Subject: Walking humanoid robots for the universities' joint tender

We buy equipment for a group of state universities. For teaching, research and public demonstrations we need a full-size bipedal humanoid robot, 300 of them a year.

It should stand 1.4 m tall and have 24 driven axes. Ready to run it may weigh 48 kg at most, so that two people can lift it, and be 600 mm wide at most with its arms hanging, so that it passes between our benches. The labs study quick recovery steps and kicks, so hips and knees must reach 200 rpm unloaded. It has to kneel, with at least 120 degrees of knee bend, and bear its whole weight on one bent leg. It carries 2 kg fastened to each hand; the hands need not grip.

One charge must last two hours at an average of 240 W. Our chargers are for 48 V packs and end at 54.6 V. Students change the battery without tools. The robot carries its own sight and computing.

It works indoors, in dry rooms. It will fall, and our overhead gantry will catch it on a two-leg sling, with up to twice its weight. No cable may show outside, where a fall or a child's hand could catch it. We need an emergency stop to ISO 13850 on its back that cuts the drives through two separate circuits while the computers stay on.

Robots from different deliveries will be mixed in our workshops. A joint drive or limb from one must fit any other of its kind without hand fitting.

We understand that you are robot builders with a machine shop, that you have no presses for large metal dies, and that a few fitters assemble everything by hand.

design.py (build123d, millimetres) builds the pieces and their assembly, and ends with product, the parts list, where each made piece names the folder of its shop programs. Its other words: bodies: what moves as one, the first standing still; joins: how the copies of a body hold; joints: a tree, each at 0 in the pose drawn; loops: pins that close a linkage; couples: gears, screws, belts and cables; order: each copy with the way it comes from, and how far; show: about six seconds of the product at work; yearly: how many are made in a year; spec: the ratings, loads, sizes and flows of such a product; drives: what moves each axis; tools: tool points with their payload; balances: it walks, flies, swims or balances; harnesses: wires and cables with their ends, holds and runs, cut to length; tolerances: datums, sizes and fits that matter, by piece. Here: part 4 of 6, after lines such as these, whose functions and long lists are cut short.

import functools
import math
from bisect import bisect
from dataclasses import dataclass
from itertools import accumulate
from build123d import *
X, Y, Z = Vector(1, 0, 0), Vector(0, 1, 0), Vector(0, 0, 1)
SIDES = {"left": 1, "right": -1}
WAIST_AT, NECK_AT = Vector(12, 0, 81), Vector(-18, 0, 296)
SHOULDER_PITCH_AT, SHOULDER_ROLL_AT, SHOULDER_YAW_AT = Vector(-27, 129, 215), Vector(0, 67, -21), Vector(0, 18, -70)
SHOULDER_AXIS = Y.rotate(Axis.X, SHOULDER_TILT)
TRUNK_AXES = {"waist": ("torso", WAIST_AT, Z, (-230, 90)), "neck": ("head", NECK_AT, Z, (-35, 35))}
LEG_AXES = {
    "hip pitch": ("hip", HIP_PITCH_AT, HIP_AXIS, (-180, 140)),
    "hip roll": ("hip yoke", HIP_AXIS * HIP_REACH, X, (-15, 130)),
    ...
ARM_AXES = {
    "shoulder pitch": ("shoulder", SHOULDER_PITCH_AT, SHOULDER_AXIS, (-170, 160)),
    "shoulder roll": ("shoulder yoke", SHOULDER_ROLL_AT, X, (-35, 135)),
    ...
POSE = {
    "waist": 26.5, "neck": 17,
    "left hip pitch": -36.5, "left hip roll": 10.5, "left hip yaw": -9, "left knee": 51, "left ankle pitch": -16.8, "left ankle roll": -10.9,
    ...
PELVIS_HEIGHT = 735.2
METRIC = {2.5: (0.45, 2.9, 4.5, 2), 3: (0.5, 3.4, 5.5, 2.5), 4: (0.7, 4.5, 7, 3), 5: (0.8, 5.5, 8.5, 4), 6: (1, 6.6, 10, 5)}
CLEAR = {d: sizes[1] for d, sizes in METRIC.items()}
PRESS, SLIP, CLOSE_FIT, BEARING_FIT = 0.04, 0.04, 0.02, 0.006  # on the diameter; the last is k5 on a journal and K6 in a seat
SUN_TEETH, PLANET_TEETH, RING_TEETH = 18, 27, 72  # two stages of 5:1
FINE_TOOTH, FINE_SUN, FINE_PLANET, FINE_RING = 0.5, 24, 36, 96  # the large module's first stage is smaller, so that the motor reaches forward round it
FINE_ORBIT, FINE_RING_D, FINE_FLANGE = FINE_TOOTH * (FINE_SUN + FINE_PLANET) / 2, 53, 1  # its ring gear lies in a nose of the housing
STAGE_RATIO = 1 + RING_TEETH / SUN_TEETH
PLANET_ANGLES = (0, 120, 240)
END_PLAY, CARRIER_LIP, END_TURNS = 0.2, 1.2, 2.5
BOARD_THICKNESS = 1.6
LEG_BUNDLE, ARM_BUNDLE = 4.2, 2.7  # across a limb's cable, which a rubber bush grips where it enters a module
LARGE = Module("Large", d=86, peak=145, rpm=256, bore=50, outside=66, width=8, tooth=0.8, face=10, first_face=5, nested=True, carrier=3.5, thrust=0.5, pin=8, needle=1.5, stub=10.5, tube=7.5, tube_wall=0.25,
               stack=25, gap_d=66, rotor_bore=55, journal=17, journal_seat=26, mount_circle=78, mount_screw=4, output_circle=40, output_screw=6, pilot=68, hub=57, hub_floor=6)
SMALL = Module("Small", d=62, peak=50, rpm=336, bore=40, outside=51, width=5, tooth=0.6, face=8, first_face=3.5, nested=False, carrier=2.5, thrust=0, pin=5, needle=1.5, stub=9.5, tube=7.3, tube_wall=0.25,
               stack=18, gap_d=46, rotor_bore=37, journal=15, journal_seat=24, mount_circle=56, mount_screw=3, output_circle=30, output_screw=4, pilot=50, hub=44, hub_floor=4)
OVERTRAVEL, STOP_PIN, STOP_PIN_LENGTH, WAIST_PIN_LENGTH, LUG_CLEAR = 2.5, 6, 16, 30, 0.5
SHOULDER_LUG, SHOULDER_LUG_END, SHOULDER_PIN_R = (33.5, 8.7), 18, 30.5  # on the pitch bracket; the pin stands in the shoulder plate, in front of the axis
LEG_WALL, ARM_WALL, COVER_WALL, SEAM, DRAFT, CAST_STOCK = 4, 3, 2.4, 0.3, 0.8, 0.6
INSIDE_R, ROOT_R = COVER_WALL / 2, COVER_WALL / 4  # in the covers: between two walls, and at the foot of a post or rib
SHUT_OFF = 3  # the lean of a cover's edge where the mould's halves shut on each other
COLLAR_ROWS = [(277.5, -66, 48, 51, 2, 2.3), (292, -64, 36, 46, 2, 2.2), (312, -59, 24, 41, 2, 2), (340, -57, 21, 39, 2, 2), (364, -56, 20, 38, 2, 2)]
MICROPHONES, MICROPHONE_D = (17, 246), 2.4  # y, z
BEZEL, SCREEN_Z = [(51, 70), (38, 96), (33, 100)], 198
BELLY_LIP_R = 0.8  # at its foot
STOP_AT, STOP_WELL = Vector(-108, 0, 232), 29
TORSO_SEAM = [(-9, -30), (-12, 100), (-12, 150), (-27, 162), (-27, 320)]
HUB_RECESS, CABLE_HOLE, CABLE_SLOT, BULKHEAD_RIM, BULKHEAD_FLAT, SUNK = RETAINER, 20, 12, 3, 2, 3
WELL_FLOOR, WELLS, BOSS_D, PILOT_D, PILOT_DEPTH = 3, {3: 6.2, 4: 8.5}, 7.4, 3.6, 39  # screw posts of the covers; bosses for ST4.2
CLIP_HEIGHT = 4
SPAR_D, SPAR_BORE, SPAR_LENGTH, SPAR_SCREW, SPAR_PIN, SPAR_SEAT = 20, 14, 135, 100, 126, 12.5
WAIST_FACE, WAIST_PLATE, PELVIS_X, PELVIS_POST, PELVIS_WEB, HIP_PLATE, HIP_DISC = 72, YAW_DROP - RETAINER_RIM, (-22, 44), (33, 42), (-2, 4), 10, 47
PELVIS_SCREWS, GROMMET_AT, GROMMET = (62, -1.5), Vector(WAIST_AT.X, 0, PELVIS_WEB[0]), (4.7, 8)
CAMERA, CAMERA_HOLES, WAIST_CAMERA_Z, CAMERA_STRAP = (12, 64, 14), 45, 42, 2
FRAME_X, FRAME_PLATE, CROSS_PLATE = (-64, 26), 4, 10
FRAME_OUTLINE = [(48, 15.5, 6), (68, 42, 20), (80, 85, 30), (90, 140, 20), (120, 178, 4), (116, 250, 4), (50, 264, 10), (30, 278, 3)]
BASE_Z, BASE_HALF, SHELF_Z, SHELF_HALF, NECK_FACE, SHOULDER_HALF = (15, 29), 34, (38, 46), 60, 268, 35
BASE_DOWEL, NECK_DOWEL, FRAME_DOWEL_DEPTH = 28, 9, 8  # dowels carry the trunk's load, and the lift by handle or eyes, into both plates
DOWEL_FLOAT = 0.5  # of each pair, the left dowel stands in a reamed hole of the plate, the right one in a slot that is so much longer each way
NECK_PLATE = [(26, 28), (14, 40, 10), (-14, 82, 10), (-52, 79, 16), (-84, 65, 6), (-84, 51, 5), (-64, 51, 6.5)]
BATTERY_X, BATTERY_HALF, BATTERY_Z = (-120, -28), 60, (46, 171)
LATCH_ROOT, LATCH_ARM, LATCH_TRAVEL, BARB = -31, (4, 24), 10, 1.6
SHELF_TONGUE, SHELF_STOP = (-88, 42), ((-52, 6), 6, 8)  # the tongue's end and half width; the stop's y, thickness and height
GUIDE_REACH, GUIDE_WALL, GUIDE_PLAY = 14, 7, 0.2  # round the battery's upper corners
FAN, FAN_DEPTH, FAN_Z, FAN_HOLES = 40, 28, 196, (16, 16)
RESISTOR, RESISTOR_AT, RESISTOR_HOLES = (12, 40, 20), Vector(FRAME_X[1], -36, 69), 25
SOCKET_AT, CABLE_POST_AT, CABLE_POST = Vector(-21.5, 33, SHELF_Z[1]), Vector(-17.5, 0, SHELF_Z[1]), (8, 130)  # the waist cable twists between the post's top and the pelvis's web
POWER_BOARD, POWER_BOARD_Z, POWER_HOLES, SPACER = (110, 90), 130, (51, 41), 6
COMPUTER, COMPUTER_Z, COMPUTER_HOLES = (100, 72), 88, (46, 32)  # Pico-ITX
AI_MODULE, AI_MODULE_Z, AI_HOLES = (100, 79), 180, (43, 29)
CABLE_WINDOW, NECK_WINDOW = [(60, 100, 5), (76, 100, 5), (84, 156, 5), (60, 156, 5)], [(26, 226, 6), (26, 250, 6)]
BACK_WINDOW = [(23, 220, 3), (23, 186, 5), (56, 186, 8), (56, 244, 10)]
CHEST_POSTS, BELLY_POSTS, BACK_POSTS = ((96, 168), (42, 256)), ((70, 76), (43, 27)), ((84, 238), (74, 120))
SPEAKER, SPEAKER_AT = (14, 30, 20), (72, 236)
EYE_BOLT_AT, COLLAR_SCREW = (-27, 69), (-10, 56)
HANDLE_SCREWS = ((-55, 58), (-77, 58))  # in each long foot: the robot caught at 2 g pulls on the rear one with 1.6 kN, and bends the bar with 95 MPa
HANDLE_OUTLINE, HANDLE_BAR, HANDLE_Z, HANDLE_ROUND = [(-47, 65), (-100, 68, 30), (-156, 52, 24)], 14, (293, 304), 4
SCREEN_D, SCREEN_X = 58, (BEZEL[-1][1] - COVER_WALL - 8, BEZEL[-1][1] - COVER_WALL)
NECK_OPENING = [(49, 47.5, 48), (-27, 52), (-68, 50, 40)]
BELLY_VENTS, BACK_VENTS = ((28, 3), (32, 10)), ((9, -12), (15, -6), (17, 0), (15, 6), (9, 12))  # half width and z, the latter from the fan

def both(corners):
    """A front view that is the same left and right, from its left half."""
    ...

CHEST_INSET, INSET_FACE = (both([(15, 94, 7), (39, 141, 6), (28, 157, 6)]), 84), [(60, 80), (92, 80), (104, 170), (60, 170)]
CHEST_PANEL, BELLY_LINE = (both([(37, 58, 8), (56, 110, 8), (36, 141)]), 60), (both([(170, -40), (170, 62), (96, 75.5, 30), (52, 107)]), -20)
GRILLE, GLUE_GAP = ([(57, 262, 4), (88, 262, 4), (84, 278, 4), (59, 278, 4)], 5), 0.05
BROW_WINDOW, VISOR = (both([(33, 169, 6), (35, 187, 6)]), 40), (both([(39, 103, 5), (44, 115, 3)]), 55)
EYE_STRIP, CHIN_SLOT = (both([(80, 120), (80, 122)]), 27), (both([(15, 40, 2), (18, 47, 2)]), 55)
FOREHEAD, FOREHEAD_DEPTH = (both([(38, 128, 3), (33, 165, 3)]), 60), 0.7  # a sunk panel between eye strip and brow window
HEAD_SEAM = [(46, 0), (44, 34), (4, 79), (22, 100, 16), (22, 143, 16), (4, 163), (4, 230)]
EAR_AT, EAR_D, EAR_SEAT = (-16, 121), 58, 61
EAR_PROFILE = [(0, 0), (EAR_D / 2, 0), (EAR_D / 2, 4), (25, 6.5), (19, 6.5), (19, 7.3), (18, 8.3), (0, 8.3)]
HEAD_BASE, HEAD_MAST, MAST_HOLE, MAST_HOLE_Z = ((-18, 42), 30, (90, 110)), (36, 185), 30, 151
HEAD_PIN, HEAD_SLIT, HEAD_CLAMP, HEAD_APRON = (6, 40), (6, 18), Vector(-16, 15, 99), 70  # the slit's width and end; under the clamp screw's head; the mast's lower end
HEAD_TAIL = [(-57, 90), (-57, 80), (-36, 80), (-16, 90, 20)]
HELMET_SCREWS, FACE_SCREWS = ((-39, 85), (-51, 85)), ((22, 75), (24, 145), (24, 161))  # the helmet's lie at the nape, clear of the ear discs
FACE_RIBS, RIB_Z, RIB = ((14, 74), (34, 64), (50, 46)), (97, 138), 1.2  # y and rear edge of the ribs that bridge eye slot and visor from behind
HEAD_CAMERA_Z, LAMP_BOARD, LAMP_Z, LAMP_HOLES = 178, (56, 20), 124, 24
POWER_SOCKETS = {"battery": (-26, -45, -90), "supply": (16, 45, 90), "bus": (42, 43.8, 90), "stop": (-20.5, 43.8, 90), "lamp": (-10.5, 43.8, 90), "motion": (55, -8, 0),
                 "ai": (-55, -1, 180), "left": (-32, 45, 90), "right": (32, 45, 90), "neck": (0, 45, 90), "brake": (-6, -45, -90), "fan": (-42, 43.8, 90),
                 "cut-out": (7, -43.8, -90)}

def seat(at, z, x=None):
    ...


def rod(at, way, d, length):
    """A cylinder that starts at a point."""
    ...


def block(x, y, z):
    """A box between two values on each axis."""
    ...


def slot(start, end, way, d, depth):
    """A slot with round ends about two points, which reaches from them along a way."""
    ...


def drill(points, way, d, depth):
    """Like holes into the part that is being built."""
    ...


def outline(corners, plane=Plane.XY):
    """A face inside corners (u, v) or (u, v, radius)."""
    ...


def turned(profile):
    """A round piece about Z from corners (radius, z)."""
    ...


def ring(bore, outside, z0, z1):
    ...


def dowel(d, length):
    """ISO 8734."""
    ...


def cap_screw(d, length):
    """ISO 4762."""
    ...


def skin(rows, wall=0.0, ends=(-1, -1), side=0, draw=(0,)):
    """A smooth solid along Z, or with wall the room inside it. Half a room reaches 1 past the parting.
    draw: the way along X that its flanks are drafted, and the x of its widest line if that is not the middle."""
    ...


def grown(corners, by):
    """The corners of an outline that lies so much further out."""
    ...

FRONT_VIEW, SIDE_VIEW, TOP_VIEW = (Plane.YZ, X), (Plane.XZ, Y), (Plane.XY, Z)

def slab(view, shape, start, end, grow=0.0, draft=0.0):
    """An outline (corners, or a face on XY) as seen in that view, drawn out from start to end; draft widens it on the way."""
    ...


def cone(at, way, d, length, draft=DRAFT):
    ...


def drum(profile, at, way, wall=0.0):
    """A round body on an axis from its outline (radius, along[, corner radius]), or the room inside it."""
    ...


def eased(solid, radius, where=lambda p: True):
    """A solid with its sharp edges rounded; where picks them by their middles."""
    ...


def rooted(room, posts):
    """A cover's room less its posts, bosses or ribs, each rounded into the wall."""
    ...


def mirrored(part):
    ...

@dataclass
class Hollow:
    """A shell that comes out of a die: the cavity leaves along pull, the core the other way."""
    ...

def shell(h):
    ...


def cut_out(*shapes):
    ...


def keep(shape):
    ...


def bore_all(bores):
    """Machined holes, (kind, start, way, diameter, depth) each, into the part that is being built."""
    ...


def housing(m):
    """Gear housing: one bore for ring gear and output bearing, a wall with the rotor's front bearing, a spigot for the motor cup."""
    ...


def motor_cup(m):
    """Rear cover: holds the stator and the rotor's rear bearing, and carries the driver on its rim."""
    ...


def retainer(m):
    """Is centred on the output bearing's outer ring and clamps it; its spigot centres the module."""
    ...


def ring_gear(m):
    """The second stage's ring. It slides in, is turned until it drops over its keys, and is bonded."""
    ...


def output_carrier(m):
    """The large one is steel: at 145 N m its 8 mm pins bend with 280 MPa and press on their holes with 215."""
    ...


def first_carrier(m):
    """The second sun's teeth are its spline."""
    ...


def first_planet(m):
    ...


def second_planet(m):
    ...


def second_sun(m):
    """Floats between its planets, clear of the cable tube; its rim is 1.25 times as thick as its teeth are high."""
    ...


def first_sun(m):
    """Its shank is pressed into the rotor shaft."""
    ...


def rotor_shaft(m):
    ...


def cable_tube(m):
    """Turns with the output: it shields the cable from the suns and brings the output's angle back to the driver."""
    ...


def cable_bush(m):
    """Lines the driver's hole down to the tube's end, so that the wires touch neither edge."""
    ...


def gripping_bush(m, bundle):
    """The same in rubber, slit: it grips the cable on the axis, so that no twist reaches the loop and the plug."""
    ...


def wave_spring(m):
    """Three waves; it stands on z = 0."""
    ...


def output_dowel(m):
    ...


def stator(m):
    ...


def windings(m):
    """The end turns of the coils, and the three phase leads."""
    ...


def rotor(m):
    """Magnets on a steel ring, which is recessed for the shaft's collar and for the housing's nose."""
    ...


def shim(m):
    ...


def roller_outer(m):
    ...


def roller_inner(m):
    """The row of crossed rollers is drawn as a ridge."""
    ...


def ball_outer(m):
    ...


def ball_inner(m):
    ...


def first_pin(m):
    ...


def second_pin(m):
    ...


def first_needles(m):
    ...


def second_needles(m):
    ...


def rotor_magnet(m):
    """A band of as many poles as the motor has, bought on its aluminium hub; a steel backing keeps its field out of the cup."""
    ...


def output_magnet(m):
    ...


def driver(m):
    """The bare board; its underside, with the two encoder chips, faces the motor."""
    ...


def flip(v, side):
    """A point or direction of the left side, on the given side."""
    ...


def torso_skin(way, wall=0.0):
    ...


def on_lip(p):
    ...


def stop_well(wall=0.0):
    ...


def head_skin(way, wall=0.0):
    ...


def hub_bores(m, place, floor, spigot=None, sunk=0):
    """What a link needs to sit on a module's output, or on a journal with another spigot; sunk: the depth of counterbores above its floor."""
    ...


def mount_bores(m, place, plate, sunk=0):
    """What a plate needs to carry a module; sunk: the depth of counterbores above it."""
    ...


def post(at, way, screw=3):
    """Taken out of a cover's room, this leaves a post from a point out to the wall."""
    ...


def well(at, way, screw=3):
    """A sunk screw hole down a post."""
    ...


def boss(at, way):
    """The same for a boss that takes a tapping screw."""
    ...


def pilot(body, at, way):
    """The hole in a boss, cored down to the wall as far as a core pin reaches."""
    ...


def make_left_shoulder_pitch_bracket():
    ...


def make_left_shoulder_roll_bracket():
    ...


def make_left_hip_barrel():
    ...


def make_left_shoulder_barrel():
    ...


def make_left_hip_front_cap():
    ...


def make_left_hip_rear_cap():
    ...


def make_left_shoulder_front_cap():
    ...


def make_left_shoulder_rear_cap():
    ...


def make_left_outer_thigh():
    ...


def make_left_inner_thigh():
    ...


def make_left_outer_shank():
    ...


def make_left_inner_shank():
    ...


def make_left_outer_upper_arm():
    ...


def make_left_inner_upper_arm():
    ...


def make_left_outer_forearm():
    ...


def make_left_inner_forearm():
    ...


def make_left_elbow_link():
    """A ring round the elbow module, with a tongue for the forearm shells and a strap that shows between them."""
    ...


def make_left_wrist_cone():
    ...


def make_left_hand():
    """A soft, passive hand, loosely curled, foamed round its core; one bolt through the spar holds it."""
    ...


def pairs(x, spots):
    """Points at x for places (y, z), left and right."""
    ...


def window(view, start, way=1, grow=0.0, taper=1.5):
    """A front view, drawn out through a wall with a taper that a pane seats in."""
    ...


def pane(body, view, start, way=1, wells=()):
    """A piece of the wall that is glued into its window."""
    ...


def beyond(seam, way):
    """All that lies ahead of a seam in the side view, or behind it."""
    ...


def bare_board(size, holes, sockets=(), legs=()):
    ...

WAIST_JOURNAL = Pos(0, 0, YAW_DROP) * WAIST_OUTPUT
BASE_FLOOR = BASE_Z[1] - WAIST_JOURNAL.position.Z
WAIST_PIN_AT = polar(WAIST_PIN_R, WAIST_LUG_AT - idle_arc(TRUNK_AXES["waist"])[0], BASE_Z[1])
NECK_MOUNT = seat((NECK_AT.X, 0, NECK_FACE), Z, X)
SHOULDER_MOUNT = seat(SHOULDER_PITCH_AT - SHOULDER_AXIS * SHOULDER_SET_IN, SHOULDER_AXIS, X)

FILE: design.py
FRAME_SCREWS = {  # (y, z) of the screws that hold each cross member between the two plates
    "base": [(18, sum(BASE_Z) / 2)], "shelf": [(52, sum(SHELF_Z) / 2)], "neck": [(20, NECK_FACE + CROSS_PLATE / 2)],
    "shoulder": [tuple((SHOULDER_MOUNT * Pos(0, w, CROSS_PLATE / 2)).position)[1:] for w in (-27, 27)]}


def edge_threads(member, sides=(1, -1)):
    return [("tap", Vector(x, s * y, z), way, 4, 12) for x, way in zip(FRAME_X, (X, -X)) for y, z in FRAME_SCREWS[member] for s in sides]


def base_dowels(x):
    return pairs(x, [(BASE_DOWEL, sum(BASE_Z) / 2)])


def neck_dowels(x):
    return pairs(x, [(NECK_DOWEL, NECK_FACE + CROSS_PLATE / 2)])


def edge_dowels(spots):
    return [("ream", p, way, LARGE.output_screw - CLOSE_FIT, FRAME_DOWEL_DEPTH) for x, way in zip(FRAME_X, (X, -X)) for p in spots(x)]


def torso_base_bores():
    return [*hub_bores(SMALL, WAIST_JOURNAL, BASE_FLOOR, LARGE.bore), *edge_threads("base"), *edge_dowels(base_dowels), ("ream", WAIST_PIN_AT, -Z, STOP_PIN - CLOSE_FIT, BASE_Z[1] - BASE_Z[0])]


def make_torso_base():
    with BuildPart() as piece:
        add(block(FRAME_X, (-BASE_HALF, BASE_HALF), BASE_Z))
        add(rod(Z * BASE_Z[0], -Z, LARGE.hub, BASE_Z[0] - WAIST_JOURNAL.position.Z + HUB_RECESS))
        bore_all(torso_base_bores())
    return piece.part


def socket_screws(z):
    return [SOCKET_AT + Vector(0, s * 16, z) for s in (1, -1)]


def shelf_bores():
    return [*edge_threads("shelf"), *(("tap", p, -Z, d, SHELF_Z[1] - SHELF_Z[0]) for d, spots in ((3, socket_screws(0)), (4, [CABLE_POST_AT])) for p in spots)]

def make_battery_shelf():
    """Its tongue reaches past the battery's centre of mass; a rib stops the battery short of the socket."""
    with BuildPart() as piece:
        add(slab(TOP_VIEW, plan([(FRAME_X[1], SHELF_HALF), (FRAME_X[0], SHELF_HALF), (FRAME_X[0], SHELF_TONGUE[1] - 7, 7), (SHELF_TONGUE[0], SHELF_TONGUE[1] - 7, 5)]), *SHELF_Z))
        add(block((BATTERY_X[1], BATTERY_X[1] + SHELF_STOP[1]), SHELF_STOP[0], (SHELF_Z[1], SHELF_Z[1] + SHELF_STOP[2])))
        with BuildSketch(Plane.XY.offset(SHELF_Z[0])):
            with Locations((4, 0)):
                RectangleRounded(34, 84, 8)  # for the waist cable
        extrude(amount=10, mode=Mode.SUBTRACT)
        bore_all(shelf_bores())
    return piece.part


GUIDE_PLACES = [Pos(FRAME_X[0], s * BATTERY_HALF, BATTERY_Z[1]) * Rot(45 - 45 * s, 0, 0) for s in (1, -1)]
GUIDE_HOLES = [Vector(0, GUIDE_WALL / 2, 4 - GUIDE_REACH), Vector(0, 4 - GUIDE_REACH, GUIDE_WALL / 2)]


def guide_screws():
    return [(place * Pos(p)).position - X * FRAME_PLATE for place in GUIDE_PLACES for p in GUIDE_HOLES]


def guide_bores():
    return [("tap", p, X, 3, 12) for p in GUIDE_HOLES]


def make_battery_guide():
    """Leads an upper corner of the battery from the back plate to its stop."""
    length = BATTERY_X[1] - FRAME_X[0]
    with BuildPart() as piece:
        add(block((0, length + SHELF_STOP[1]), (-GUIDE_REACH, GUIDE_WALL), (-GUIDE_REACH, GUIDE_WALL)))
        cut_out(Pos(0, -BATTERY_HALF, -BATTERY_Z[1]) * slab(FRONT_VIEW, battery_view(GUIDE_PLAY), 0, length))
        bore_all(guide_bores())
    return piece.part


def shoulder_plate_bores():
    back = SHOULDER_MOUNT.inverse()
    return [*mount_bores(SMALL, Location(), CROSS_PLATE - SUNK, SUNK), *((kind, (back * Pos(p)).position, *rest) for kind, p, *rest in edge_threads("shoulder", (1,))),
            ("ream", X * SHOULDER_PIN_R, Z, STOP_PIN - CLOSE_FIT, CROSS_PLATE)]


def make_shoulder_plate():
    with BuildPart() as piece:
        add(block([x - SHOULDER_PITCH_AT.X for x in FRAME_X], (-SHOULDER_HALF, SHOULDER_HALF), (0, CROSS_PLATE)))
        bore_all(shoulder_plate_bores())
    return piece.part


def top_points(spot, z=NECK_FACE + CROSS_PLATE):
    return [Vector(spot[0], s * spot[1], z) for s in (1, -1)]


def neck_plate_bores():
    return [*mount_bores(SMALL, NECK_MOUNT, CROSS_PLATE - SUNK, SUNK), *edge_threads("neck"), *edge_dowels(neck_dowels),
            *(("tap", p, -Z, d, CROSS_PLATE) for spot, d in ((EYE_BOLT_AT, 6), *((spot, 6) for spot in HANDLE_SCREWS), (COLLAR_SCREW, 3)) for p in top_points(spot))]


def plan(half):
    """A top view that is the same left and right, from its left half."""
    return [*half, *((c[0], -c[1], *c[2:]) for c in half[::-1])]


def make_neck_plate():
    with BuildPart() as piece:
        extrude(outline(plan(NECK_PLATE), Plane.XY.offset(NECK_FACE)), CROSS_PLATE, Z)
        bore_all(neck_plate_bores())
    return piece.part


def corner_points(x, z, holes):
    return pairs(x, [(holes[0], z + t * holes[1]) for t in (1, -1)])


def frame_bores(front):
    x = FRAME_X[1] if front else FRAME_X[0] - FRAME_PLATE
    units = [p for z, holes in ((POWER_BOARD_Z, POWER_HOLES), (COMPUTER_Z, COMPUTER_HOLES), (AI_MODULE_Z, AI_HOLES)) for p in corner_points(x, z, holes)]
    return [*(("drill", p, X, CLEAR[4], FRAME_PLATE) for spots in FRAME_SCREWS.values() for p in pairs(x, spots)),
            *(("drill", p, X, CLEAR[4] if front else 9, FRAME_PLATE) for p in pairs(x, CHEST_POSTS + BELLY_POSTS)),  # the driver reaches through the back plate
            *(("tap", p, X, 3, FRAME_PLATE) for p in (units + resistor_screws(0) if front else pairs(x, BACK_POSTS) + corner_points(x, FAN_Z, FAN_HOLES))),
            *(("ream", p, X, LARGE.output_screw, FRAME_PLATE) for p in (base_dowels(x)[0], neck_dowels(x)[0])), *(("drill", p, X, CLEAR[3], FRAME_PLATE) for p in guide_screws() if not front)]


def frame_slots(front):
    x = FRAME_X[1] if front else FRAME_X[0] - FRAME_PLATE
    return [(p - Y * DOWEL_FLOAT, p + Y * DOWEL_FLOAT, X, LARGE.output_screw + CLOSE_FIT, FRAME_PLATE) for p in (base_dowels(x)[1], neck_dowels(x)[1])]


def battery_view(grow):
    return grown(both([(BATTERY_HALF, BATTERY_Z[0], 8), (BATTERY_HALF, BATTERY_Z[1], 8)]), grow)


def make_front_plate():
    with BuildPart() as piece:
        extrude(outline(both(FRAME_OUTLINE), Plane.YZ.offset(FRAME_X[1])), FRAME_PLATE, X)
        cut_out(*(slab(FRONT_VIEW, [(s * y, z, r) for y, z, r in CABLE_WINDOW], 0, 50) for s in (1, -1)), slab(FRONT_VIEW, both(NECK_WINDOW), 0, 50))
        bore_all(frame_bores(True))
        cut_out(*(slot(*sizes) for sizes in frame_slots(True)))
    return piece.part


def make_back_plate():
    with BuildPart() as piece:
        extrude(outline(both(FRAME_OUTLINE), Plane.YZ.offset(FRAME_X[0])), FRAME_PLATE, -X)
        cut_out(slab(FRONT_VIEW, battery_view(0.4), -100, 0), slab(FRONT_VIEW, both(BACK_WINDOW), -100, 0))
        cut_out(slab(FRONT_VIEW, both([(SHELF_TONGUE[1], SHELF_Z[0]), (SHELF_TONGUE[1], 60)]), -100, 0, 0.3))
        drill([Z * FAN_Z], -X, FAN - 2, 100)
        bore_all(frame_bores(False))
        cut_out(*(slot(*sizes) for sizes in frame_slots(False)))
    return piece.part


def handle_screws(z):
    return [p for spot in HANDLE_SCREWS for p in top_points(spot, z)]


def handle_feet(height, grow=0.0, draft=0.0):
    ((front, y), (rear, _)), r, top = HANDLE_SCREWS, (HANDLE_BAR - 1) / 2, NECK_FACE + CROSS_PLATE
    corners = [(front + r, y - r), (front + r, y + r), (rear - r, y + r), (rear - r, y - r)]
    return [slab(TOP_VIEW, [(u, s * v, r - 1) for u, v in corners], top, top + height, grow, draft) for s in (1, -1)]


def handle_bores():
    return [b for p in handle_screws(HANDLE_Z[1]) for b in (("drill", p, -Z, CLEAR[6], HANDLE_Z[1] - NECK_FACE - CROSS_PLATE), ("sink", p, -Z, 10.5, 5))]


def make_handle():
    with BuildPart() as piece:
        add(slab(TOP_VIEW, plan([(*HANDLE_OUTLINE[0], 5), *HANDLE_OUTLINE[1:]]), *HANDLE_Z, 0.5))
        cut_out(slab(TOP_VIEW, plan([(0, 56), *HANDLE_OUTLINE[1:]]), 280, 320, -HANDLE_BAR - 1))
        fillet(piece.edges().filter_by(Axis.Z).group_by(Axis.X)[-1].sort_by(lambda e: abs(e.center().Y))[:2], 5)
        fillet(piece.faces().sort_by(Axis.Z)[-1].edges(), HANDLE_ROUND)
        add(handle_feet(HANDLE_Z[0] - NECK_FACE - CROSS_PLATE))
        bore_all(handle_bores())
    return piece.part


def make_eye_bolt():
    with BuildPart() as piece:
        revolve(outline([(0, -10), (3, -10), (3, 0), (8, 0), (8, 6), (5, 12), (0, 12)], Plane.XZ), Axis.Z)
        with Locations((0, 0, 23)):
            Torus(11.5, 3, rotation=(90, 0, 90))
    return piece.part


def make_battery():
    """Slides in from the back; a latch arm on each side catches behind the back plate, and its tip stands 11 out of the back shell.
    Its contacts lie low and to one side, so it mates one way only."""
    middle, catch = sum(BATTERY_Z) / 2, FRAME_X[0] + 0.1
    with BuildPart() as piece:
        add(slab(FRONT_VIEW, battery_view(0), *BATTERY_X))
        chamfer(piece.faces().sort_by(Axis.X)[0].edges(), 4)
        for s in (1, -1):
            side, inner, half, tip = BATTERY_HALF, BATTERY_HALF - LATCH_ARM[0], LATCH_ARM[1] / 2, BATTERY_X[0]
            cut_out(block((tip, LATCH_ROOT), (s * (inner - LATCH_TRAVEL), s * side), (middle - half - 1, middle + half + 1)))
            arm = [(tip, inner), (LATCH_ROOT + 1, inner), (LATCH_ROOT + 1, side), (catch + 8, side), (catch, side + BARB), (catch, side), (tip, side)]
            add(slab(TOP_VIEW, [(x, s * y) for x, y in arm], middle - half, middle + half))
        cut_out(block((BATTERY_X[0], BATTERY_X[0] + 12), (-35, 35), (140, 158)))  # finger grip
        cut_out(*(block((-38, -20), (SOCKET_AT.Y + y - 0.8, SOCKET_AT.Y + y + 0.8), (50, 58)) for y in (-4, 4)))
    return piece.part


def make_battery_socket():
    with BuildPart() as piece:
        Box(12, 40, 4, align=(Align.CENTER, Align.CENTER, Align.MIN))
        Box(12, 22, 15, align=(Align.CENTER, Align.CENTER, Align.MIN))
        add([block((-15, 0), (y - 0.8, y + 0.8), (4.5, 11.5)) for y in (-4, 4)])
        drill([p - SOCKET_AT for p in socket_screws(0)], Z, CLEAR[3], 4)
    return piece.part


def make_fan():
    """Its inlet lies on z = 0."""
    with BuildPart() as piece:
        with BuildSketch():
            RectangleRounded(FAN, FAN, 3)
            Circle(FAN / 2 - 1, mode=Mode.SUBTRACT)
            with GridLocations(*(2 * v for v in FAN_HOLES), 2, 2):
                Circle(CLEAR[3] / 2, mode=Mode.SUBTRACT)
            Circle(FAN / 4)
            with PolarLocations(FAN * 3 / 8, 4, 45):
                Rectangle(FAN / 4 + 1, 1.5)
        extrude(amount=FAN_DEPTH)
    return piece.part


def resistor_screws(flange):
    return [RESISTOR_AT + Vector(-flange, s * RESISTOR_HOLES, 0) for s in (1, -1)]


def make_brake_resistor():
    """Its base lies on x = 0."""
    with BuildPart() as piece:
        Box(*RESISTOR, align=(Align.MAX, Align.CENTER, Align.CENTER))
        Box(2, 2 * RESISTOR_HOLES + 8, 12, align=(Align.MAX, Align.CENTER, Align.CENTER))
        drill(pairs(0, [(RESISTOR_HOLES, 0)]), -X, CLEAR[3], 2)
    return piece.part


def make_power_board():
    return bare_board(POWER_BOARD, [POWER_HOLES], POWER_SOCKETS)


def make_arm_clip():
    """About the cable's axis."""
    with BuildPart() as piece:
        add(block((-CLIP_HEIGHT, -2.6), (-7, 7), (-4, 4)))
        Cylinder(3.5, 6)
        Hole(3 / 2)
    return piece.part


def make_cable_post():
    r, length = CABLE_POST[0] / 2, CABLE_POST[1]
    with BuildPart() as piece:
        revolve(outline([(0, -7), (2, -7), (2, 0), (r, 0), (r, length), (0, length)], Plane.XZ), Axis.Z)
        with BuildSketch(Plane.XY.offset(length)):
            RegularPolygon(1.5, 6, major_radius=False)
        extrude(amount=-3, mode=Mode.SUBTRACT)
    return piece.part


def make_cable_grommet():
    bore, r, top = GROMMET[0] / 2, GROMMET[1] / 2 + 0.15, PELVIS_WEB[1] - PELVIS_WEB[0]
    return turned([(bore, -1.5), (r + 2, -1.5), (r + 2, 0), (r, 0), (r, top - 1), (r - 0.5, top), (bore, top)])


def make_spacer():
    return ring(3.2, 6, 0, SPACER)


def computer(size, holes):
    """A board on four feet, with its sockets, a finned cooler and a fan; the feet stand on x = 0."""
    top, (width, height) = SPACER + BOARD_THICKNESS, size
    with BuildPart() as piece:
        add(block((SPACER, top), (-width / 2, width / 2), (-height / 2, height / 2)))
        add([rod(p, X, 6, SPACER) for p in corner_points(0, 0, holes)])
        add([block((top, top + 9), (-width / 2, width / 2), (-23, 23)), block((top, top + 9), (-36, 36), (-height / 2, height / 2))])
        add([block((top + 9, 30), (y - 1, y + 1), (-22, 22)) for y in range(-30, 31, 6)])
        add(rod((20, 0, 0), X, 40, 11))
        drill([(31, 0, 0)], -X, 36, 3)
        drill(corner_points(0, 0, holes), X, 3.2, top)
    return piece.part


def make_motion_computer():
    return computer(COMPUTER, COMPUTER_HOLES)


def make_ai_computer():
    return computer(AI_MODULE, AI_HOLES)


def make_speaker():
    with BuildPart() as piece:
        Box(*SPEAKER, align=(Align.MIN, Align.CENTER, Align.CENTER))
        with BuildSketch(Plane.XY.offset(SPEAKER[2] / 2)):
            with Locations((SPEAKER[0] / 2, 0)):
                SlotOverall(26, 10, rotation=90)
        extrude(amount=-1, mode=Mode.SUBTRACT)
    return piece.part


def make_screen():
    return ring(0, SCREEN_D, *SCREEN_X)


def make_stop_button():
    return turned([(0, -22), (7, -22), (7, -12), (8, -12), (8, 0), (10, 0), (10, 3), (6, 3), (6, 6), (12, 6), (12, 11, 3), (0, 11)])


def make_stop_button_nut():
    with BuildPart() as piece:
        with BuildSketch():
            RegularPolygon(9.5, 6, major_radius=False)
            Circle(8, mode=Mode.SUBTRACT)
        extrude(amount=3)
    return piece.part


def chest_screws(which):
    return pairs(FRAME_X[1] + FRAME_PLATE, CHEST_POSTS if which == "chest" else BELLY_POSTS)


def torso_openings():
    """For the waist, the neck, the shoulders and the eye bolts."""
    return [rod((TORSO_SEAM[0][0], 0, -20), Z, 2 * PELVIS_POST[1] + 16, 17.5), slab(TOP_VIEW, plan(NECK_OPENING), 262, 300),
            *(rod(flip(SHOULDER_PITCH_AT - SHOULDER_AXIS * 5, s), flip(SHOULDER_AXIS, s), SMALL.hub + 4, 30) for s in (1, -1)), *(rod(p, Z, 17, 20) for p in top_points(EYE_BOLT_AT))]


def grille_view(side):
    return [(side * y, z, r) for y, z, r in GRILLE[0]], GRILLE[1]


def air_slots(slots, z, start, way):
    return [window(both([(half, z + up - 2, 1.5), (half, z + up + 2, 1.5)]), start, way) for half, up in slots]


def front_moulding(which):
    body, spots, ahead = torso_skin(1), chest_screws(which), beyond(TORSO_SEAM, 1)
    bosses, pilots = [boss(p, X) for p in spots], [pilot(body, p, X) for p in spots]
    if which == "belly":
        body = body.solid().fillet(BELLY_LIP_R, [e for flank in body.faces().sort_by(SortBy.AREA)[-2:] for e in flank.edges() if on_lip(e @ 0.5) and abs((e @ 0.5).Y) > SEAM])
        end = BELLY_LINE[1]
        room = eased(torso_skin(1, COVER_WALL).cut(block((end, -150), (-170, 170), (-30, 320))), INSIDE_R, lambda p: p.Z < 0 and p.X > end + SEAM)
        room = rooted(room, bosses[:2]).cut(*bosses[2:])  # the lower two are tied into the lip's corners
        return Hollow(body, X, [room, *pilots, torso_openings()[0], rod(-Z * 20, Z, 2 * PELVIS_POST[1] + 8, 17.4)], [window(*CHEST_PANEL), *air_slots(BELLY_VENTS, 0, 40, 1)],
                      ahead & window(*BELLY_LINE, taper=SHUT_OFF))
    rooms = [torso_skin(1, COVER_WALL).cut(*bosses, window(*BELLY_LINE, taper=SHUT_OFF)), *pilots]
    wells = [window(*BELLY_LINE, grow=SEAM, taper=SHUT_OFF), window(*CHEST_PANEL), window(*CHEST_INSET), cone((SCREEN_X[0], 0, SCREEN_Z), X, SCREEN_D - 8, 20, 15),
             *(window(*grille_view(s)) for s in (1, -1))]
    wells += [cone(p, X, MICROPHONE_D, 30) for p in pairs(65, [MICROPHONES])]
    return Hollow(body, X, rooms + torso_openings()[1:], wells, ahead)


def back_moulding():
    spots = pairs(FRAME_X[0] - FRAME_PLATE, BACK_POSTS)
    wells = [window(battery_view(1.4), -80, -1), rod(STOP_AT + X * 5, -X, 16.3, 9), *(well(p, -X) for p in spots), *air_slots(BACK_VENTS, FAN_Z, -105, -1)]
    outlet = Vector(FRAME_X[0] - FRAME_PLATE - FAN_DEPTH - 0.5, 0, FAN_Z)
    duct = cone(outlet, -X, FAN - 1.2, 30).cut(cone(outlet + X, -X, FAN - 3.6, 32, -DRAFT))
    body = torso_skin(-1)
    ring_feet = [e for flank in body.faces().sort_by(SortBy.AREA)[-2:] for e in flank.edges() if (e @ 0.5).Z > TORSO_SEAM[2][1] and abs((e @ 0.5).Y) > 100]
    body = body.solid().fillet(INSIDE_R, ring_feet).cut(eased(stop_well(), INSIDE_R))
    room = rooted(torso_skin(-1, COVER_WALL), [duct, *(post(p, -X) for p in spots)]).cut(stop_well(COVER_WALL))
    return Hollow(body, -X, [room, *torso_openings()], wells, beyond(TORSO_SEAM, -1), [(handle_feet(50, 0.5, DRAFT), Z)])


def make_chest_shell():
    return shell(front_moulding("chest"))


def make_belly_shell():
    return shell(front_moulding("belly"))


def make_back_shell():
    return shell(back_moulding())


def make_chest_panel():
    return shell(pane(torso_skin, *CHEST_PANEL, wells=[window(*CHEST_INSET)]))


def inset_moulding():
    """A bevelled hexagon that stands proud of the chest."""
    view, start = CHEST_INSET
    with BuildPart() as boss_:
        add(window(view, start, grow=1))
        keep(slab(SIDE_VIEW, INSET_FACE, -60, 60))
        chamfer(boss_.faces().sort_by(Axis.X)[-1].edges(), 3.5)
    room = slab(FRONT_VIEW, view, start, 110, -2.2, -1.5) & slab(SIDE_VIEW, INSET_FACE, -60, 60, -COVER_WALL)
    return Hollow(boss_.part, X, [eased(room, COVER_WALL, lambda p: p.X > start + 1)], region=window(view, start + 0.5, grow=-GLUE_GAP))


def make_chest_inset():
    return shell(inset_moulding())


@functools.cache
def make_left_grille():
    return shell(pane(torso_skin, *GRILLE, wells=[window([(y, 266), (y + 1, 266), (y + 1, 273), (y, 273)], 20) for y in range(64, 81, 5)]))


def collar_moulding():
    (x, y), top = COLLAR_SCREW, NECK_FACE + CROSS_PLATE
    tabs = slab(TOP_VIEW, plan([(x + 5, y + 5, 4), (x - 5, y + 5, 4)]), top - 1, top + WELL_FLOOR)
    return Hollow(skin(COLLAR_ROWS).fuse(tabs), Z, [skin(COLLAR_ROWS, 2)], [rod(p - Z * 2, Z, CLEAR[3], 6) for p in top_points(COLLAR_SCREW)], block((-150, 150), (-150, 150), (top, 450)))


def make_neck_collar():
    return shell(collar_moulding())


# ======================================================================== Head

NECK_OUTPUT = seat((0, 0, NECK_FACE - NECK_AT.Z), Z, Y)
HEAD_PIN_AT = NECK_OUTPUT.position + Z * SPAR_PIN


def head_slit():
    (x, z), (width, end) = HEAD_TAIL[1], HEAD_SLIT
    return Vector(x - width, 0, z), Vector(end, 0, z), Z, width, HEAD_BASE[2][1] - z + 0.5


def head_bracket_bores():
    (back, front), half, (under, top) = HEAD_BASE
    mast, shoulder = front - HEAD_MAST[0], NECK_OUTPUT.position.Z + SPAR_LENGTH
    return [("seat", Z * under, Z, SPAR_D, shoulder - under), ("drill", Z * shoulder, Z, SPAR_BORE, top - shoulder), ("ream", HEAD_PIN_AT + Y * half, -Y, HEAD_PIN[0], 2 * half),
            ("sink", HEAD_CLAMP, Y, METRIC[5][2] + 0.5, half - HEAD_CLAMP.Y), ("drill", HEAD_CLAMP, -Y, CLEAR[5], HEAD_CLAMP.Y + HEAD_SLIT[0] / 2), ("tap", Vector(HEAD_CLAMP.X, -half, HEAD_CLAMP.Z), Y, 5, half - HEAD_SLIT[0] / 2),
            *(("tap", Vector(x, s * half, z), -Y * s, 3, 10) for x, z in HELMET_SCREWS for s in (1, -1)),
            *(("drill", p, -X, CLEAR[3], mast) for p in pairs(front, [(CAMERA_HOLES / 2, HEAD_CAMERA_Z)])),
            *(("drill", p, -X, CLEAR[4], mast) for p in face_screws()),
            *(("tap", p, -X, 3, mast) for p in pairs(front, [(LAMP_HOLES, LAMP_Z)])), ("mill", Vector(front, 0, MAST_HOLE_Z), -X, MAST_HOLE, mast)]


def make_head_bracket():
    (back, front), half, (under, top) = HEAD_BASE
    with BuildPart() as piece:
        extrude(outline([*HEAD_TAIL, (HEAD_MAST[0], under, 9), (HEAD_MAST[0], HEAD_APRON), (front, HEAD_APRON), (front, HEAD_MAST[1]), HEAD_MAST, (HEAD_MAST[0], top, 12), (back, top)], Plane.XZ), half, both=True)
        cut_out(slot(*head_slit()))
        bore_all(head_bracket_bores())
    return piece.part


def make_head_pin():
    return dowel(*HEAD_PIN)


def make_lamp_board():
    return bare_board(LAMP_BOARD, [(LAMP_HOLES, 0)])


def face_screws(x=HEAD_BASE[0][1]):
    return pairs(x, FACE_SCREWS)


def neck_room():
    return cone(Z * 71, -Z, 86, 60)


def face_moulding():
    body, room = head_skin(1), head_skin(1, COVER_WALL)
    ribs = [slab(FRONT_VIEW, [(s * y + side, z) for side, z in both([(RIB / 2, z) for z in RIB_Z])], x, 100, draft=0.6) for y, x in FACE_RIBS for s in (1, -1)]
    rooms = [room.cut(*(boss(p, X) for p in face_screws()), *ribs), neck_room(), *(pilot(body, p, X) for p in face_screws())]
    behind = (Pos(-SEAM, 0) * room) & block((0, 100), (-FACE_RIBS[-1][0] - 3, FACE_RIBS[-1][0] + 3), RIB_Z)
    bridged = [window(*view).cut(behind) for view in (EYE_STRIP, VISOR)]  # these end just behind the wall, on the ribs
    forehead = window(*FOREHEAD).cut(Pos(-FOREHEAD_DEPTH, 0) * body)
    return Hollow(body, X, rooms, [window(*BROW_WINDOW), window(*CHIN_SLOT), *bridged, forehead], beyond(HEAD_SEAM, 1))


def make_face_shell():
    return shell(face_moulding())


def helmet_moulding():
    """The left half, with the pod of its ear."""
    at, spots, r = Vector(EAR_AT[0], 0, EAR_AT[1]), [(x, HEAD_BASE[1], z) for x, z in HELMET_SCREWS], EAR_D / 2
    body = lambda w: head_skin(0, w).fuse(drum([(r + 9, 40), (r + 5, EAR_SEAT - 1), (r + 2, EAR_SEAT + 2)], at, Y, w)).cut(cone(at + Y * (EAR_SEAT - w), Y, EAR_D + 0.6 + 2 * w, 20, 5))
    return Hollow(body(0), Y, [body(COVER_WALL).cut(*(post(p, Y) for p in spots)), neck_room()], [well(p, Y) for p in spots],
                  slab(SIDE_VIEW, [*HEAD_SEAM, (-200, 230), (-200, 0)], 100, SEAM / 2, 0.3, -0.6))


@functools.cache
def make_left_helmet():
    return shell(helmet_moulding())


def make_visor():
    return shell(pane(head_skin, *VISOR))


def make_brow_window():
    return shell(pane(head_skin, *BROW_WINDOW))


def make_eye_strip():
    """A light guide right round the face."""
    return shell(pane(head_skin, *EYE_STRIP))


def make_ear_disc():
    return turned(EAR_PROFILE)


def make_tapping_screw():
    """ISO 7049 ST4.2 x 16."""
    with BuildPart() as piece:
        revolve(outline([(0, -16), (0.4, -16), (2.1, -12.8), (2.1, 0), (4, 0), (4, 1.8), (2.6, 3.1), (0, 3.1)], Plane.XZ), Axis.Z)
        with BuildSketch(Plane.XY.offset(3.1)):
            Rectangle(4.2, 0.9)
            Rectangle(0.9, 4.2)
        extrude(amount=-2, mode=Mode.SUBTRACT)
    return piece.part


def button_screw(d, length, head, height, key):
    """ISO 7380."""
    with BuildPart() as piece:
        revolve(outline([(0, -length), (0.38 * d, -length), (d / 2, 0.12 * d - length), (d / 2, 0), (head / 2, 0), (head / 2, 0.25 * height), (0.38 * head, 0.7 * height), (0.22 * head, height), (0, height)], Plane.XZ), Axis.Z)
        with BuildSketch(Plane.XY.offset(height)):
            RegularPolygon(key / 2, 6, major_radius=False)
        extrude(amount=-0.6 * height, mode=Mode.SUBTRACT)
    return piece.part


def make_disc_screw():
    return button_screw(2.5, 5, 4.7, 1.4, 1.5)

# ======================================================================== Right-hand pieces, both module sizes, screws


def make_right_outer_thigh():
    return mirrored(make_left_outer_thigh())


def make_right_outer_shank():
    return mirrored(make_left_outer_shank())


def make_right_inner_shank():
    return mirrored(make_left_inner_shank())


def make_right_inner_thigh():
    return mirrored(make_left_inner_thigh())


def make_right_hip_barrel():
    return mirrored(make_left_hip_barrel())


def make_right_hip_rear_cap():
    return mirrored(make_left_hip_rear_cap())


def make_right_hip_front_cap():
    return mirrored(make_left_hip_front_cap())


def make_right_shoulder_pitch_bracket():
    return mirrored(make_left_shoulder_pitch_bracket())


def make_right_outer_upper_arm():
    return mirrored(make_left_outer_upper_arm())


def make_right_shoulder_roll_bracket():
    return mirrored(make_left_shoulder_roll_bracket())


def make_right_elbow_link():
    return mirrored(make_left_elbow_link())


def make_right_outer_forearm():
    return mirrored(make_left_outer_forearm())


def make_right_inner_forearm():
    return mirrored(make_left_inner_forearm())


def make_right_wrist_cone():
    return mirrored(make_left_wrist_cone())


def make_right_hand():
    return mirrored(make_left_hand())


def make_right_inner_upper_arm():
    return mirrored(make_left_inner_upper_arm())


def make_right_shoulder_barrel():
    return mirrored(make_left_shoulder_barrel())


def make_right_shoulder_rear_cap():
    return mirrored(make_left_shoulder_rear_cap())


def make_right_shoulder_front_cap():
    return mirrored(make_left_shoulder_front_cap())


def make_right_helmet():
    return mirrored(make_left_helmet())


def make_right_grille():
    return mirrored(make_left_grille())


def make_large_housing():
    return housing(LARGE)


def make_large_motor_cup():
    return motor_cup(LARGE)


def make_large_retainer():
    return retainer(LARGE)


def make_large_stator():
    return stator(LARGE)


def make_large_windings():
    return windings(LARGE)


def make_large_rotor_shaft():
    return rotor_shaft(LARGE)


def make_large_rotor():
    return rotor(LARGE)


def make_large_output_carrier():
    return output_carrier(LARGE)


def make_large_cable_tube():
    return cable_tube(LARGE)


def make_large_shim():
    return shim(LARGE)


def make_large_roller_outer():
    return roller_outer(LARGE)


def make_large_roller_inner():
    return roller_inner(LARGE)


def make_large_ball_outer():
    return ball_outer(LARGE)


def make_large_ball_inner():
    return ball_inner(LARGE)


def make_large_rotor_magnet():
    return rotor_magnet(LARGE)


def make_large_output_magnet():
    return output_magnet(LARGE)


def make_large_cable_bush():
    return gripping_bush(LARGE, LEG_BUNDLE)


def make_large_wave_spring():
    return wave_spring(LARGE)


def make_large_dowel():
    return output_dowel(LARGE)


def make_large_driver():
    return driver(LARGE)


def make_large_ring_gear():
    return ring_gear(LARGE)


def make_large_first_sun():
    return first_sun(LARGE)


def make_large_first_carrier():
    return first_carrier(LARGE)


def make_large_second_sun():
    return second_sun(LARGE)


def make_large_second_pin():
    return second_pin(LARGE)


def make_large_second_needles():
    return second_needles(LARGE)


def make_large_second_planet():
    return second_planet(LARGE)


def make_large_first_pin():
    return first_pin(LARGE)


def make_large_first_needles():
    return first_needles(LARGE)


def make_large_first_planet():
    return first_planet(LARGE)


def make_small_housing():
    return housing(SMALL)


def make_small_motor_cup():
    return motor_cup(SMALL)


def make_small_retainer():
    return retainer(SMALL)


def make_small_stator():
    return stator(SMALL)


def make_small_windings():
    return windings(SMALL)


def make_small_rotor_shaft():
    return rotor_shaft(SMALL)


def make_small_rotor():
    return rotor(SMALL)


def make_small_output_carrier():
    return output_carrier(SMALL)


def make_small_cable_tube():
    return cable_tube(SMALL)


def make_small_shim():
    return shim(SMALL)


def make_small_roller_outer():
    return roller_outer(SMALL)


def make_small_roller_inner():
    return roller_inner(SMALL)


def make_small_ball_outer():
    return ball_outer(SMALL)


def make_small_ball_inner():
    return ball_inner(SMALL)


def make_small_rotor_magnet():
    return rotor_magnet(SMALL)


def make_small_output_magnet():
    return output_magnet(SMALL)


def make_small_cable_bush():
    return cable_bush(SMALL)


def make_small_wave_spring():
    return wave_spring(SMALL)


def make_small_dowel():
    return output_dowel(SMALL)


def make_small_driver():
    return driver(SMALL)


def make_screw_m2_5x6():
    return cap_screw(2.5, 6)


def make_screw_m3x6():
    return cap_screw(3, 6)


def make_screw_m3x8():
    return cap_screw(3, 8)


def make_screw_m3x10():
    return cap_screw(3, 10)


def make_screw_m3x12():
    return cap_screw(3, 12)


def make_screw_m3x16():
    return cap_screw(3, 16)


def make_screw_m3x25():
    return cap_screw(3, 25)


def make_screw_m3x35():
    return cap_screw(3, 35)


def make_screw_m4x10():
    return cap_screw(4, 10)


def make_screw_m4x12():
    return cap_screw(4, 12)


def make_screw_m4x16():
    return cap_screw(4, 16)


def make_screw_m4x25():
    return cap_screw(4, 25)


def make_screw_m4x30():
    return cap_screw(4, 30)


def make_screw_m4x35():
    return cap_screw(4, 35)


def make_screw_m4x45():
    return cap_screw(4, 45)


def make_screw_m4x50():
    return cap_screw(4, 50)


def make_screw_m5x30():
    return cap_screw(5, 30)


def make_screw_m6x16():
    return cap_screw(6, 16)


def make_screw_m6x30():
    return cap_screw(6, 30)


# ======================================================================== Where every copy stands

PLACES, BODIES, JOINTS, JOINS, COUPLES, LOOPS, DRIVES = {}, {"pelvis": []}, {}, [], [], [], []
FRAMES = {"pelvis": Pos(0, 0, PELVIS_HEIGHT) * Rot(0, 0, -90)}


def put(piece, body, place):
    """Stands one more copy of a piece on a body, and gives the copy's name."""
    PLACES.setdefault(piece, []).append(place)
    name = f"{piece}-{len(PLACES[piece])}"
    BODIES.setdefault(body, []).append(name)
    return name


def last(piece):
    return f"{piece}-{len(PLACES[piece])}"


def copies(piece, shape):
    return [place * shape for place in PLACES[piece]]


def point(place, p=(0, 0, 0)):
    return [round(v, 4) for v in (place * Pos(p)).position]


def heading(place, way):
    return [round(v, 7) for v in (place * Pos(Vector(way).normalized())).position - place.position]


def step(names, place=None, way=None, travel=40):
    """A step of the order: these copies come in from that way."""
    names = [names] if isinstance(names, str) else list(names)
    return {"put": names, "from": heading(place, way), "travel": travel} if place else {"put": names}


def moves(names, place, *legs):
    """A step that takes several straight moves, listed from its place outward."""
    names = [names] if isinstance(names, str) else list(names)
    return {"put": names, "path": [[v * Vector(leg).length for v in heading(place, leg)] for leg in legs]}


def group(name, steps, place, *legs):
    """A sub-assembly that is built aside, and the step that brings it in."""
    return [{"group": name, "steps": steps}, moves("@" + name, place, *legs)]


def join(a, b, how):
    JOINS.append([a, b, how])


def fasten(piece, body, place, points, out, travel=15):
    """Screws with their heads on these points, and the step that drives them."""
    return step([put(piece, body, place * seat(p, out)) for p in points], place, out, travel)


def screws(d, length, body, place, points, out):
    return fasten(f"Screw M{d}x{length}", body, place, points, out, length + 2)


def hinge(name, on, place, way=Z, span=None, body=None):
    JOINTS[name] = {"name": name, "type": "hinge", "on": on, "moves": body or name, "at": point(place), "axis": heading(place, way), **({"range": span} if span else {})}


def chain(axes, on, prefix="", side=1):
    for name, (link, at, way, span) in axes.items():
        angle, way, span = POSE[prefix + name], flip(way, side) * side if way.Y else way, span if way.Y else sorted(side * a for a in span)
        hinge(prefix + name, on, FRAMES[on] * Pos(flip(at, side)), way, [round(a - angle, 2) for a in span], prefix + link)
        FRAMES[prefix + link] = FRAMES[on] * Location(flip(at, side), way, angle)
        on = prefix + link


chain(TRUNK_AXES, "pelvis")
for hand, sign in SIDES.items():
    chain(LEG_AXES, "pelvis", hand + " ", sign)
    chain(ARM_AXES, "torso", hand + " ", sign)


MODULES, TIE_MOUNTS = {}, {}


def own_gears(m, joint, bodies, frames, way, shaft, flange):
    """The large module's two stages. Gives its ring gears and first sun, and the steps that build each stage."""
    case, output, middle, motor = bodies
    part = lambda piece, body, where: put(f"{m.name} {piece}", body, where)
    rings = {"first": part("first ring", case, frames(0)), "second": part("ring gear", case, frames(0))}
    sun = part("first sun", motor, frames(STAGE_RATIO ** 2, m.wall + END_PLAY) * Rot(0, 0, 180 / FINE_SUN))
    plate, sun2 = (part(p, middle, frames(STAGE_RATIO, m.carrier_top + m.carrier)) for p in ("first carrier", "second sun"))
    for pair in ((sun, shaft), (sun2, plate)):
        join(*pair, "press")
    stages, spin = {}, -RING_TEETH / PLANET_TEETH
    for stage, body, carrier, drive, rate, depth, orbit, pinion, follower in (("second", output, flange, joint, 1, m.carrier_top - END_PLAY, m.orbit, sun2, middle),
                                                                              ("first", middle, plate, middle, STAGE_RATIO, m.wall - m.thrust - END_PLAY, FINE_ORBIT, sun, motor)):
        pins, needles, planets = [], [], []
        for k, angle in enumerate(PLANET_ANGLES, 1):
            name, where = f"{joint} {stage} planet {k}", frames(rate, depth, angle, spin, orbit)
            hinge(name, body, where, Z * way)
            pins.append(part(f"{stage} pin", body, where))
            needles.append(part(f"{stage} needles", name, where))
            planets.append(part(f"{stage} planet", name, where))
            join(pins[-1], carrier, "press")
            join(needles[-1], planets[-1], "press")
            COUPLES.append({"follows": name, "drive": drive, "ratio": spin, "between": [planets[-1], rings[stage]], "planet": True})
        COUPLES.append({"follows": follower, "drive": drive, "ratio": STAGE_RATIO, "between": [pinion, planets[0]], "planet": True})
        stages[stage] = [step(names, frames(0), -Z, 25) for names in (pins, needles, planets)]
    return list(rings.values()), sun, group(f"{joint} first stage", [step(plate), step(sun2, frames(0), Z), *stages["first"]], frames(0), Z * 40), stages["second"]


def bought_gears(m, joint, bodies, frames, way, shaft, flange):
    """The same for the small module's gear set."""
    case, output, middle, motor = bodies
    annulus, sun = put("Reducer ring", case, frames(0)), put("Reducer sun", motor, frames(STAGE_RATIO ** 2, m.wall + END_PLAY))
    stage = put("Reducer first stage", middle, frames(STAGE_RATIO, m.wall - END_PLAY))
    planets = [put("Reducer planet", output, frames(1, m.carrier_top - END_PLAY, angle)) for angle in PLANET_ANGLES]
    for pair in ((sun, shaft), *((planet, flange) for planet in planets)):
        join(*pair, "press")  # of a planet only the pin is pressed in, and the wheel spins on it
    COUPLES.append({"follows": middle, "drive": joint, "ratio": STAGE_RATIO, "between": [stage, planets[0]], "unit": True})
    COUPLES.append({"follows": motor, "drive": middle, "ratio": STAGE_RATIO, "between": [sun, stage], "unit": True})
    return [annulus], sun, [step(stage, frames(0), Z)], [step(planets, frames(0), -Z, 25)]


def bush_of(m, joint):
    """The bush in a module's driver: it grips where a limb's cable crosses the joint."""
    if m is SMALL and "hip" in joint:
        return "Leg cable bush"
    return "Arm cable bush" if "shoulder" in joint or "elbow" in joint else f"{m.name} cable bush"
